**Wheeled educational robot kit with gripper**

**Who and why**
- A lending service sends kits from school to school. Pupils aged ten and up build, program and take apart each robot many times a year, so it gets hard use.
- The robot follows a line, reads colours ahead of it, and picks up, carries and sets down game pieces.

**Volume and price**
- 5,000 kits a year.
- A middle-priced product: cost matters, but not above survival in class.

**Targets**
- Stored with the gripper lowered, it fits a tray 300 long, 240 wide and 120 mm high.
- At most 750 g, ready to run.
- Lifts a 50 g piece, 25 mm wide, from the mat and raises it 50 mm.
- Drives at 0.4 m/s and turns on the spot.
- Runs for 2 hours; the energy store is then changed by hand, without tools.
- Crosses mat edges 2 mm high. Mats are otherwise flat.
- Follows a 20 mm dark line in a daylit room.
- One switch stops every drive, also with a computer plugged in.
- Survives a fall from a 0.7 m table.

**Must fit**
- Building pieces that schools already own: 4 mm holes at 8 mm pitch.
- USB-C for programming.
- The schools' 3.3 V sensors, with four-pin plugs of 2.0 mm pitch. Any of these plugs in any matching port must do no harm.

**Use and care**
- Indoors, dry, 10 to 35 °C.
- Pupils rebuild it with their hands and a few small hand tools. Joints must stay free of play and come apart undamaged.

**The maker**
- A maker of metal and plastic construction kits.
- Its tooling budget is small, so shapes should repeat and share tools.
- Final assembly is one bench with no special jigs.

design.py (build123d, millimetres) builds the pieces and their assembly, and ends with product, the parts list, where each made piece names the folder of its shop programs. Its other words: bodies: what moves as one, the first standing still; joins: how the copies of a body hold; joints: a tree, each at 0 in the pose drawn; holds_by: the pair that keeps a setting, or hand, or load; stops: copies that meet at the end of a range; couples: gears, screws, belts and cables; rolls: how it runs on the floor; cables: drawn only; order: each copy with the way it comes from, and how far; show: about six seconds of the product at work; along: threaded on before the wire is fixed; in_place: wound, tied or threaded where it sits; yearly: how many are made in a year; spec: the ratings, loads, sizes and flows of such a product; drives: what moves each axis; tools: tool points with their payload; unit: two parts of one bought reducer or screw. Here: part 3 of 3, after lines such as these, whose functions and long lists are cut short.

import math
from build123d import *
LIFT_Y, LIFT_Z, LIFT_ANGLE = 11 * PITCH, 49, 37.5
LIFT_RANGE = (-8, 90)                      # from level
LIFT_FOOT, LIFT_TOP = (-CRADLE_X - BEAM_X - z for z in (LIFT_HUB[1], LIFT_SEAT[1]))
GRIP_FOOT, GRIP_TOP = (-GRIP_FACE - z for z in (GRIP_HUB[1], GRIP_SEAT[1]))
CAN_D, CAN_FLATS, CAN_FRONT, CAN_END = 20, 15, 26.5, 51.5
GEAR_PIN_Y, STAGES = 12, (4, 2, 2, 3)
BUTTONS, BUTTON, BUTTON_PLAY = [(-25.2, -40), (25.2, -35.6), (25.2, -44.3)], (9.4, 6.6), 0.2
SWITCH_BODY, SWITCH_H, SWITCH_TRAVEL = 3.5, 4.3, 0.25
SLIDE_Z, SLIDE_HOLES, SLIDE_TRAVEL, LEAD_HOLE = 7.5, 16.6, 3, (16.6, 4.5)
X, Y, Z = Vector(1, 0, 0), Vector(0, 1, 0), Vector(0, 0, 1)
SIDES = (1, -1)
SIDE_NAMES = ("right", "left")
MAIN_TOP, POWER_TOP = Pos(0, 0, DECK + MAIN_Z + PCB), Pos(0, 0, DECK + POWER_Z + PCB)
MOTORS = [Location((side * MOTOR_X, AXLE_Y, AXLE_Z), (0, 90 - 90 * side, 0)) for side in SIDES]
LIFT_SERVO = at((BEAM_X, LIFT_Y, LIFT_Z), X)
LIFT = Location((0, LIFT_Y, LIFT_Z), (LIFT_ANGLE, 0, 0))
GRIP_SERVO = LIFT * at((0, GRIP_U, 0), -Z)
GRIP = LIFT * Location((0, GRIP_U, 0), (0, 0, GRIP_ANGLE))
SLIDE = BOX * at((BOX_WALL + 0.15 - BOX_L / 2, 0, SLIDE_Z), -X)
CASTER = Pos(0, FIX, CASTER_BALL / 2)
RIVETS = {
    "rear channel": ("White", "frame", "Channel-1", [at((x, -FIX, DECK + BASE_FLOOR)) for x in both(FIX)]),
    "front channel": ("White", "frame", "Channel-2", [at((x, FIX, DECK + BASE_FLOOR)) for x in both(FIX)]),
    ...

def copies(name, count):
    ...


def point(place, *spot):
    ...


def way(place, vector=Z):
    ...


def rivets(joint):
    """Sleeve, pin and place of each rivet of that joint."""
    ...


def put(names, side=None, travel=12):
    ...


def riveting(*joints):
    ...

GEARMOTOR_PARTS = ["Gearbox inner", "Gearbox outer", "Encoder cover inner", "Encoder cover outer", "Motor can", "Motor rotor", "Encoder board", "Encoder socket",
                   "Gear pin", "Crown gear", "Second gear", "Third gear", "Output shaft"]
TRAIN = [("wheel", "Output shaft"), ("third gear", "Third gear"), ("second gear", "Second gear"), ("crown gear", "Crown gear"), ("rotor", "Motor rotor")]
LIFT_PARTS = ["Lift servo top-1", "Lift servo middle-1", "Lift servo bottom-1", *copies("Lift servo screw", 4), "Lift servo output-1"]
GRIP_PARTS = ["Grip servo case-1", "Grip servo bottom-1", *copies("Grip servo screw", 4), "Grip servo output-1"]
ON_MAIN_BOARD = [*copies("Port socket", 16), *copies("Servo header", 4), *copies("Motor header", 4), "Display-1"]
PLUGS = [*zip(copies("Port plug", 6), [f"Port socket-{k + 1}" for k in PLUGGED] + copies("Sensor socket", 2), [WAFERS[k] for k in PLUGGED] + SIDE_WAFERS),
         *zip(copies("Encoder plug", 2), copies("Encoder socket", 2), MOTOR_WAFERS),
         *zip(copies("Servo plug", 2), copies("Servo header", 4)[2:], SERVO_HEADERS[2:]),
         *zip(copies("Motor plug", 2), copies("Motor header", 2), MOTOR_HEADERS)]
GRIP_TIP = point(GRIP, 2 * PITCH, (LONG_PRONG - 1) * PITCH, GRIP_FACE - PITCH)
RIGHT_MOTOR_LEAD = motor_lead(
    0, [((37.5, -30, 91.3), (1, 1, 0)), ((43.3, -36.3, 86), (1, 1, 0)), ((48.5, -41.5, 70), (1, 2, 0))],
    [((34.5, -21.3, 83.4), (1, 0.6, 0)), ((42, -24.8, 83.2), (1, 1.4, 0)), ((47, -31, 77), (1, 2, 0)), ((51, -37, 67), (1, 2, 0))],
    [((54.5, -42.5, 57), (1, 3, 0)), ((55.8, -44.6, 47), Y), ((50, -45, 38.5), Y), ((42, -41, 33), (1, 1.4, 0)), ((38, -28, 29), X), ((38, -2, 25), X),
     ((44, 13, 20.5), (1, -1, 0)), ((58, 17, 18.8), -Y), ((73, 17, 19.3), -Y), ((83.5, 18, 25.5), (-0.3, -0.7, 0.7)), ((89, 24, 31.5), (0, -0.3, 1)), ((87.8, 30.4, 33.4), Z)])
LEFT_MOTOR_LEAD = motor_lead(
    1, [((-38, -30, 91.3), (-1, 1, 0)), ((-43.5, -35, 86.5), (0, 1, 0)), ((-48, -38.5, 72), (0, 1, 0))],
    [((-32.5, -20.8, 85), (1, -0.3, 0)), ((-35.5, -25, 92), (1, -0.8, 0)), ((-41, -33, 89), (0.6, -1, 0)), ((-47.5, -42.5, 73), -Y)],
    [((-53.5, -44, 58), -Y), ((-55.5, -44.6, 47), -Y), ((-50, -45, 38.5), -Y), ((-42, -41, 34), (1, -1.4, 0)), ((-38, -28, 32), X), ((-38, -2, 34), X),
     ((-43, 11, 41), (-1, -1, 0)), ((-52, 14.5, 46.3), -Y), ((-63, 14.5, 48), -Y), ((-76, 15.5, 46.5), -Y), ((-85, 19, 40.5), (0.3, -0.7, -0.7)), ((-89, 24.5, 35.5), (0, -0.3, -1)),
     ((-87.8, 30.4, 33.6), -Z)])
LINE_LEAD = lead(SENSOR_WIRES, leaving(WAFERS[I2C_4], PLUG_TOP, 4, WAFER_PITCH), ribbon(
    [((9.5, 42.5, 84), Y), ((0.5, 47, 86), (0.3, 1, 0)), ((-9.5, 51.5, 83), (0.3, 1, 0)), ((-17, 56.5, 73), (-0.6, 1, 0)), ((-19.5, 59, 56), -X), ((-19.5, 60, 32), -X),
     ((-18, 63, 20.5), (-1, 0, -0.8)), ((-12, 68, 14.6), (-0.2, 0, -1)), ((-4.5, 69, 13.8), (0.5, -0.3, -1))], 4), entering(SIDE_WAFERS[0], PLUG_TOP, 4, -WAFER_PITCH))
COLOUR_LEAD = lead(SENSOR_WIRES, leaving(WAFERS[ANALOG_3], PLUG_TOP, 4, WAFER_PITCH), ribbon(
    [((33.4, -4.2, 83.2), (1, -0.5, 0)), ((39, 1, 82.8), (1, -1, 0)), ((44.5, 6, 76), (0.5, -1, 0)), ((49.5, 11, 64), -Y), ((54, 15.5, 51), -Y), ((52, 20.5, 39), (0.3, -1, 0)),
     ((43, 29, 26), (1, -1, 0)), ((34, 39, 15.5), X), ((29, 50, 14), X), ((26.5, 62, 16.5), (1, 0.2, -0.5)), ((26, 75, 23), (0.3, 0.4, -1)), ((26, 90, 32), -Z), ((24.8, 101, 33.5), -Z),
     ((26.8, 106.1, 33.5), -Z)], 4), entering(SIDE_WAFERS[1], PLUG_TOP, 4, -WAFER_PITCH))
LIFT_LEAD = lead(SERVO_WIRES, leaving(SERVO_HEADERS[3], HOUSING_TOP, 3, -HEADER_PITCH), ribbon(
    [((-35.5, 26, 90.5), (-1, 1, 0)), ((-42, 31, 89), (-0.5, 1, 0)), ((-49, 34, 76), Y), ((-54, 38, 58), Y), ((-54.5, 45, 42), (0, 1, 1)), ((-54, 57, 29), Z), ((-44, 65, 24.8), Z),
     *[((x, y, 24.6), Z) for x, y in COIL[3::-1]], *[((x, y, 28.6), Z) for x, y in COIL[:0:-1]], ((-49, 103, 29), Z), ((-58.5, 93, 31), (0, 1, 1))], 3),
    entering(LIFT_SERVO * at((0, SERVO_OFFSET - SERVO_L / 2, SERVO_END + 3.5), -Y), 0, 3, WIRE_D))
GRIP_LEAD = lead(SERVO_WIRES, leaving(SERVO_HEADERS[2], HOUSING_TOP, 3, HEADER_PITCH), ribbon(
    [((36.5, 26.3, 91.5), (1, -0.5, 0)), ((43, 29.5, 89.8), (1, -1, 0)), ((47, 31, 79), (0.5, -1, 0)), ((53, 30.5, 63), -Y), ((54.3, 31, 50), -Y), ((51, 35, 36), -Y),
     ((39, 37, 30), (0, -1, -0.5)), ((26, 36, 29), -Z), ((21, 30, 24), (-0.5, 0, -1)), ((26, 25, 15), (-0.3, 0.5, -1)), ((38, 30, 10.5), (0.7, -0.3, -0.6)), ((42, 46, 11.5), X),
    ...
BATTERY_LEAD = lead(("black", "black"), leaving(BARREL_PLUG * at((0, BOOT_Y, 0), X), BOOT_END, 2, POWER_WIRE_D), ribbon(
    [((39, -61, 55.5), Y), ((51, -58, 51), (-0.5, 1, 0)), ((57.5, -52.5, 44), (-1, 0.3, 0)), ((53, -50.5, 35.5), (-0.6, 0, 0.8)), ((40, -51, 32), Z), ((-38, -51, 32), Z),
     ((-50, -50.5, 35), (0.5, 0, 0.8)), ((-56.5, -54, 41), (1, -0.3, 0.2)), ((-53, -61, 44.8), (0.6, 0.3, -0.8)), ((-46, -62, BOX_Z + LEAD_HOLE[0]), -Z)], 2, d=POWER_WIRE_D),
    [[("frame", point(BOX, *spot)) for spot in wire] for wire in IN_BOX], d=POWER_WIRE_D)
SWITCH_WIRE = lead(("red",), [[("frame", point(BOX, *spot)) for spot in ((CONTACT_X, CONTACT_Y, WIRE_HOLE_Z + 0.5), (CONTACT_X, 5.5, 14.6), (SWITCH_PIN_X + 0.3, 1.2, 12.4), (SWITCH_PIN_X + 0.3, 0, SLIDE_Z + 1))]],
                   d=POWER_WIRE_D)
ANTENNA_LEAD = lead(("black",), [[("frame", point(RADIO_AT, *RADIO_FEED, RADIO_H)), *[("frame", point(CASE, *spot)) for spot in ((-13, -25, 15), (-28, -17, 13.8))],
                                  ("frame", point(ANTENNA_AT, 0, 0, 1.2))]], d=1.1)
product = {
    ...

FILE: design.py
    "joins": [
        *[[sleeve, RIVETS[joint][2], "snap"] for joint in RIVETS for sleeve, _, _ in rivets(joint)],
        *[[pin, sleeve, "snap"] for joint in RIVETS for sleeve, pin, _ in rivets(joint)],
        *[[name, "Main board-1", "solder"] for name in [*ON_MAIN_BOARD, *copies("Tact switch", 3), *copies("Stack socket", 2), "USB socket-1", "Radio module-1"]],
        *[[name, "Power board-1", "solder"] for name in [*copies("Stack header", 2), "Barrel socket-1"]],
        ["Sensor socket-1", "Line board-1", "solder"], ["Sensor socket-2", "Colour board-1", "solder"],
        # Plugs are held by their sprung contacts and pull out by hand
        *[[plug, socket, "press"] for plug, socket, _ in PLUGS], ["Barrel plug-1", "Barrel socket-1", "press"],
        ["Bezel-1", "Cover-1", "glue"], ["Antenna-1", "Cover-1", "glue"], ["Shroud-1", "Line board-1", "glue"], ["Prong pad-1", "Short prong-1", "glue"], ["Prong pad-2", "Long prong-1", "glue"], ["Battery lid-1", "Battery box-1", "snap"],
        ["Cell spring-1", "Cell contact-1", "solder"], ["Cell spring-2", "Cell bridge-1", "solder"],
        *[[name, "Battery box-1", "snap"] for name in [*copies("Cell contact", 2), "Cell bridge-1"]],
        # A tyre is stretched over the rim's lip and grips its seat
        *[[f"{a}-{n}", f"{b}-{n}", how] for n in (1, 2) for a, b, how in (("Rim", "Output shaft", "press"), ("Tyre", "Rim", "snap"))],
    ],
    "joints": [
        *[{"name": f"{side} {body}", "type": "hinge", "on": "frame", "moves": f"{side} {body}", "at": point(motor, 0, y, 0), "axis": axis}
          for side, motor in zip(SIDE_NAMES, MOTORS)
          for (body, _), y, axis in zip(TRAIN, (0, GEAR_PIN_Y, 0, GEAR_PIN_Y, CAN_FRONT), [[-1, 0, 0]] * 4 + [[0, 1, 0]])],
        # The caster's ball rolls every way
        {"name": "caster", "type": "hinge", "on": "frame", "moves": "caster ball", "at": point(CASTER, 0, 0, 0), "axis": [-1, 0, 0]},
        # Both servos can turn 180 deg; the ranges are the program's limits in this build.
        {"name": "lift", "type": "hinge", "on": "frame", "moves": "cradle", "at": point(LIFT_SERVO, 0, 0, LIFT_FOOT), "axis": [1, 0, 0],
         "range": [end - LIFT_ANGLE for end in LIFT_RANGE]},
        {"name": "grip", "type": "hinge", "on": "cradle", "moves": "finger", "at": point(GRIP_SERVO, 0, 0, GRIP_FOOT), "axis": way(LIFT), "range": [-30, 19]},
        *[{"name": f"button {n}", "type": "slide", "on": "frame", "moves": f"button {n}", "at": point(MAIN_TOP, x, y, SWITCH_H), "axis": [0, 0, -1], "range": [0, SWITCH_TRAVEL],
           "holds_by": [f"Tact plunger-{n}", f"Tact switch-{n}"]} for n, (x, y) in enumerate(BUTTONS, 1)],
        {"name": "power switch", "type": "slide", "on": "frame", "moves": "power switch", "at": point(SLIDE, 0, 0, 0), "axis": way(SLIDE, -X), "range": [0, SLIDE_TRAVEL],
         "holds_by": ["Slide knob-1", "Slide switch-1"]},
    ],
    "stops": [
        *[{"joint": f"button {n}", "at": end, "between": [f"Tact plunger-{n}", f"Tact switch-{n}"]} for n in (1, 2, 3) for end in (0, SWITCH_TRAVEL)],
        *[{"joint": "power switch", "at": end, "between": ["Slide knob-1", "Slide switch-1"]} for end in (0, SLIDE_TRAVEL)],
    ],
    "couples": [{"follows": f"{side} {fast}", "drive": f"{side} {slow}", "ratio": ratio * (hand if fast == "rotor" else -1), "between": [f"{a}-{n}", f"{b}-{n}"], "unit": True}
                for n, (side, hand) in enumerate(zip(SIDE_NAMES, SIDES), 1) for (slow, b), (fast, a), ratio in zip(TRAIN, TRAIN[1:], STAGES[::-1])],
    "drives": [
        *[{"joint": f"{side} wheel", "by": [f"Motor can-{n}", f"Motor rotor-{n}"], "rated": 0.1, "peak": 0.18, "speed": 900, "brake": False} for n, side in enumerate(SIDE_NAMES, 1)],
        {"joint": "lift", "by": ["Lift servo top-1", "Lift servo output-1"], "rated": 0.54, "peak": 1.3, "speed": 300, "brake": False},
        {"joint": "grip", "by": ["Grip servo case-1", "Grip servo output-1"], "rated": 0.08, "peak": 0.18, "speed": 600, "brake": False},
    ],
    "tools": [{"on": "Long prong-1", "at": GRIP_TIP, "payload_kg": 0.05}],
    "rolls": {"along": [0, 1, 0], "wheels": [["right wheel", "Tyre-1"], ["left wheel", "Tyre-2"], ["caster", "Caster ball-1"]]},
    # Rails: VBAT 7.4 V (8.4 to 6.0) 4 A from two 18650 cells in series, through the slide switch, the battery lead and the barrel socket to the power board's fuse
    #   and a series transistor that blocks reversed cells; +5V 3 A from the power board's step-down converter, for the servo ports;
    #   VLOGIC 4.6 V 0.75 A through a diode from +5V, or from USB through a self-resetting fuse and a second diode; +3V3 0.7 A from the main board's regulator on VLOGIC, also for all sixteen four-pin ports, which share the pin order of the schools' sensors.
    # The slide switch cuts every drive: USB reaches neither VBAT nor +5V.
    # Wheel motors, 0.8 A stalled: two of the four H-bridges (4.5 V up, limited to 1 A) on VBAT, pulsed down to 6 V, motor ports 1 and 2, black and red wires of the motor leads.
    # Encoders, +3V3: a timer of the motion processor each, encoder ports 1 and 2, the other four wires of the motor leads.
    # Lift servo, 1.5 A, and grip servo, 0.6 A, +5V: the main processor's pulse outputs, servo ports 4 and 3, lift lead and grip lead.
    # Line sensor, +3V3: I2C port 4, line lead. Colour sensor, +3V3: analogue port 3 as a two-wire bus, colour lead. Radio, +3V3: antenna lead.
    "cables": RIGHT_MOTOR_LEAD + LEFT_MOTOR_LEAD + LIFT_LEAD + GRIP_LEAD + LINE_LEAD + COLOUR_LEAD + BATTERY_LEAD + SWITCH_WIRE + ANTENNA_LEAD,
    "order": [
        {"group": "main board", "steps": [
            put("Main board-1"), put(ON_MAIN_BOARD, Z), *[put([f"Tact switch-{n}", f"Tact plunger-{n}"], Z) for n in (1, 2, 3)],
            put([*copies("Stack socket", 2), "USB socket-1", "Radio module-1"], -Z)]},
        {"group": "power board", "steps": [put("Power board-1"), put([*copies("Stack header", 2), "Barrel socket-1"], Z)]},
        {"group": "controller", "steps": [
            put("Cover-1"), put("Bezel-1", Z), put(copies("Button", 3), -Z, 30), put("@main board", -Z, 35), put(copies("Board screw", 4), -Z, 25),
            {"put": ["Antenna-1"], "path": [[3, 0, 0], [0, 0, -15]]}, put("@power board", -Z, 20), put("Port panel-1", -Z, 15), put("Base-1", -Z), put(copies("Case screw", 4), -Z, 20)]},
        *[{"group": f"{side} drive", "steps": [
            put(f"Motor bracket-{n}"), put([f"{part}-{n}" for part in GEARMOTOR_PARTS], X * hand, 20),
            put([f"Motor screw-{2 * n - k}" for k in (1, 0)], X * hand, 30), put([f"Motor nut-{2 * n - k}" for k in (1, 0)], X * -hand, 6)]}
          for n, (side, hand) in enumerate(zip(SIDE_NAMES, SIDES), 1)],
        {"group": "minus contact", "steps": [put("Cell contact-1"), put("Cell spring-1", X)]},
        {"group": "bridge", "steps": [put("Cell bridge-1"), put("Cell spring-2", -X)]},
        {"group": "battery box", "steps": [
            put("Battery box-1"), {"put": ["Slide switch-1", "Slide knob-1"], "path": [[4, 0, 0], [0, -20, 0]]}, put(copies("Switch screw", 2), -X, 8),
            put("@minus contact", -Y, 20), put("Cell contact-2", -Y, 20), put("@bridge", -Y, 20), {"put": ["Lead tie-1"], "in_place": "tied"}]},
        {"group": "rear", "steps": [
            put("Channel-1"), put("Battery plate-1", -Y), put("@battery box", -Y), put(copies("Box screw", 2), -Y, 32), put(copies("Flange nut", 2), Y, 8)]},
        {"group": "line sensor", "steps": [put("Line board-1"), put("Sensor socket-1", Z), put("Shroud-1", -Z), put("Port plug-5", -Y, 6)]},
        {"group": "colour sensor", "steps": [put("Colour board-1"), put("Sensor socket-2", Y)]},
        {"group": "front", "steps": [
            put("Channel-2"), put(["Caster-1", "Caster ball-1"], -Z), put(copies("Caster screw", 2), -Z, 20), put(copies("Caster nut", 2), Z, 7),
            put("Stand-1", Y), *riveting("stand"), put(copies("Spacer", 2), -Z), put("@line sensor", -Z, 15), put(copies("Line screw", 2), -Z, 18), put(copies("Line nut", 2), Z, 9),
            put("Outrigger-1", Y), *riveting("outrigger"), put("@colour sensor", Y), *riveting("colour board")]},
        {"group": "short jaw", "steps": [put("Short prong-1"), put("Prong pad-1", X)]},
        {"group": "long jaw", "steps": [put("Long prong-1"), put("Prong pad-2", way(GRIP, -X))]},
        {"group": "finger", "steps": [put("Grip disc-1"), put("Finger angle-1", way(LIFT, -Z)), *riveting("finger angle")]},
        {"group": "hand", "steps": [
            put("Grip bracket-1"), put(GRIP_PARTS, way(LIFT, -Z), 22), put(copies("Tab screw", 2), way(LIFT, -Z), 20), put(copies("Tab nut", 2), way(LIFT), 20),
            put("@finger", way(LIFT, -Z)), put("Grip disc screw-1", way(LIFT, -Z), 20),
            put("Finger plate-1", way(LIFT, Y)), *riveting("finger plate"), put("Blue link-1", way(LIFT, Y)), *riveting("blue link"),
            put("@short jaw", X, 8), *riveting("short prong"), put("@long jaw", way(GRIP, X)), *riveting("long prong")]},
        {"group": "gripper", "steps": [
            put("Lift bracket-1"), put(LIFT_PARTS, X, 28), *riveting("lift servo"), put("Lift disc-1", X), put("Lift disc screw-1", X, 15),
            put("Cradle-1", X), *riveting("cradle"), put("@hand", way(LIFT, Y), 60), *riveting("grip bracket"),
            put("Beam-1", -Z), *riveting("lift bracket"), put("Beam screw-2", -Z), put("Flange nut-4", Z, 6)]},
        *[{"group": f"{side} wheel", "steps": [put(f"Rim-{n}"), put(f"Tyre-{n}", X * -hand, 35)]} for n, (side, hand) in enumerate(zip(SIDE_NAMES, SIDES), 1)],
        put("@controller"), put("@rear", -Z), *riveting("rear channel"), put("@front", -Z, 40), *riveting("front channel"),
        put("@right drive", -Z, 40), *riveting("right motor"), put("@left drive", -Z, 40), *riveting("left motor"),
        {"put": ["@gripper"], "path": [[0, 0, -0.5], [0, 200, 0]]}, *riveting("beam rear"), put("Beam screw-1", -Z), put("Flange nut-3", Z, 6),
        *[put(plug, way(place)) for plug, _, place in PLUGS if plug != "Port plug-5"],
        put("@right wheel", X, 20), put("@left wheel", -X, 20),
        put(copies("Cell", 2), -Y, 25), {"put": ["Battery lid-1"], "path": [[-2.5, 0, 0], [0, -15, 0]]}, put("Barrel plug-1", -Y, 15),
    ],
    "show": [
        {"move": {"lift": -LIFT_ANGLE, "grip": -25}, "seconds": 1},
        {"move": {"roll": 120}, "seconds": 1.3},
        {"move": {"grip": 14}, "seconds": 0.7},
        {"move": {"lift": 30}, "seconds": 1},
        {"move": {"roll": 0}, "seconds": 1.3},
        {"move": {"lift": 0, "grip": 0}, "seconds": 0.8},
    ],
    "spec": {"grams": 650, "volts": 7.4, "watts": 8, "run_hours": 2},
}
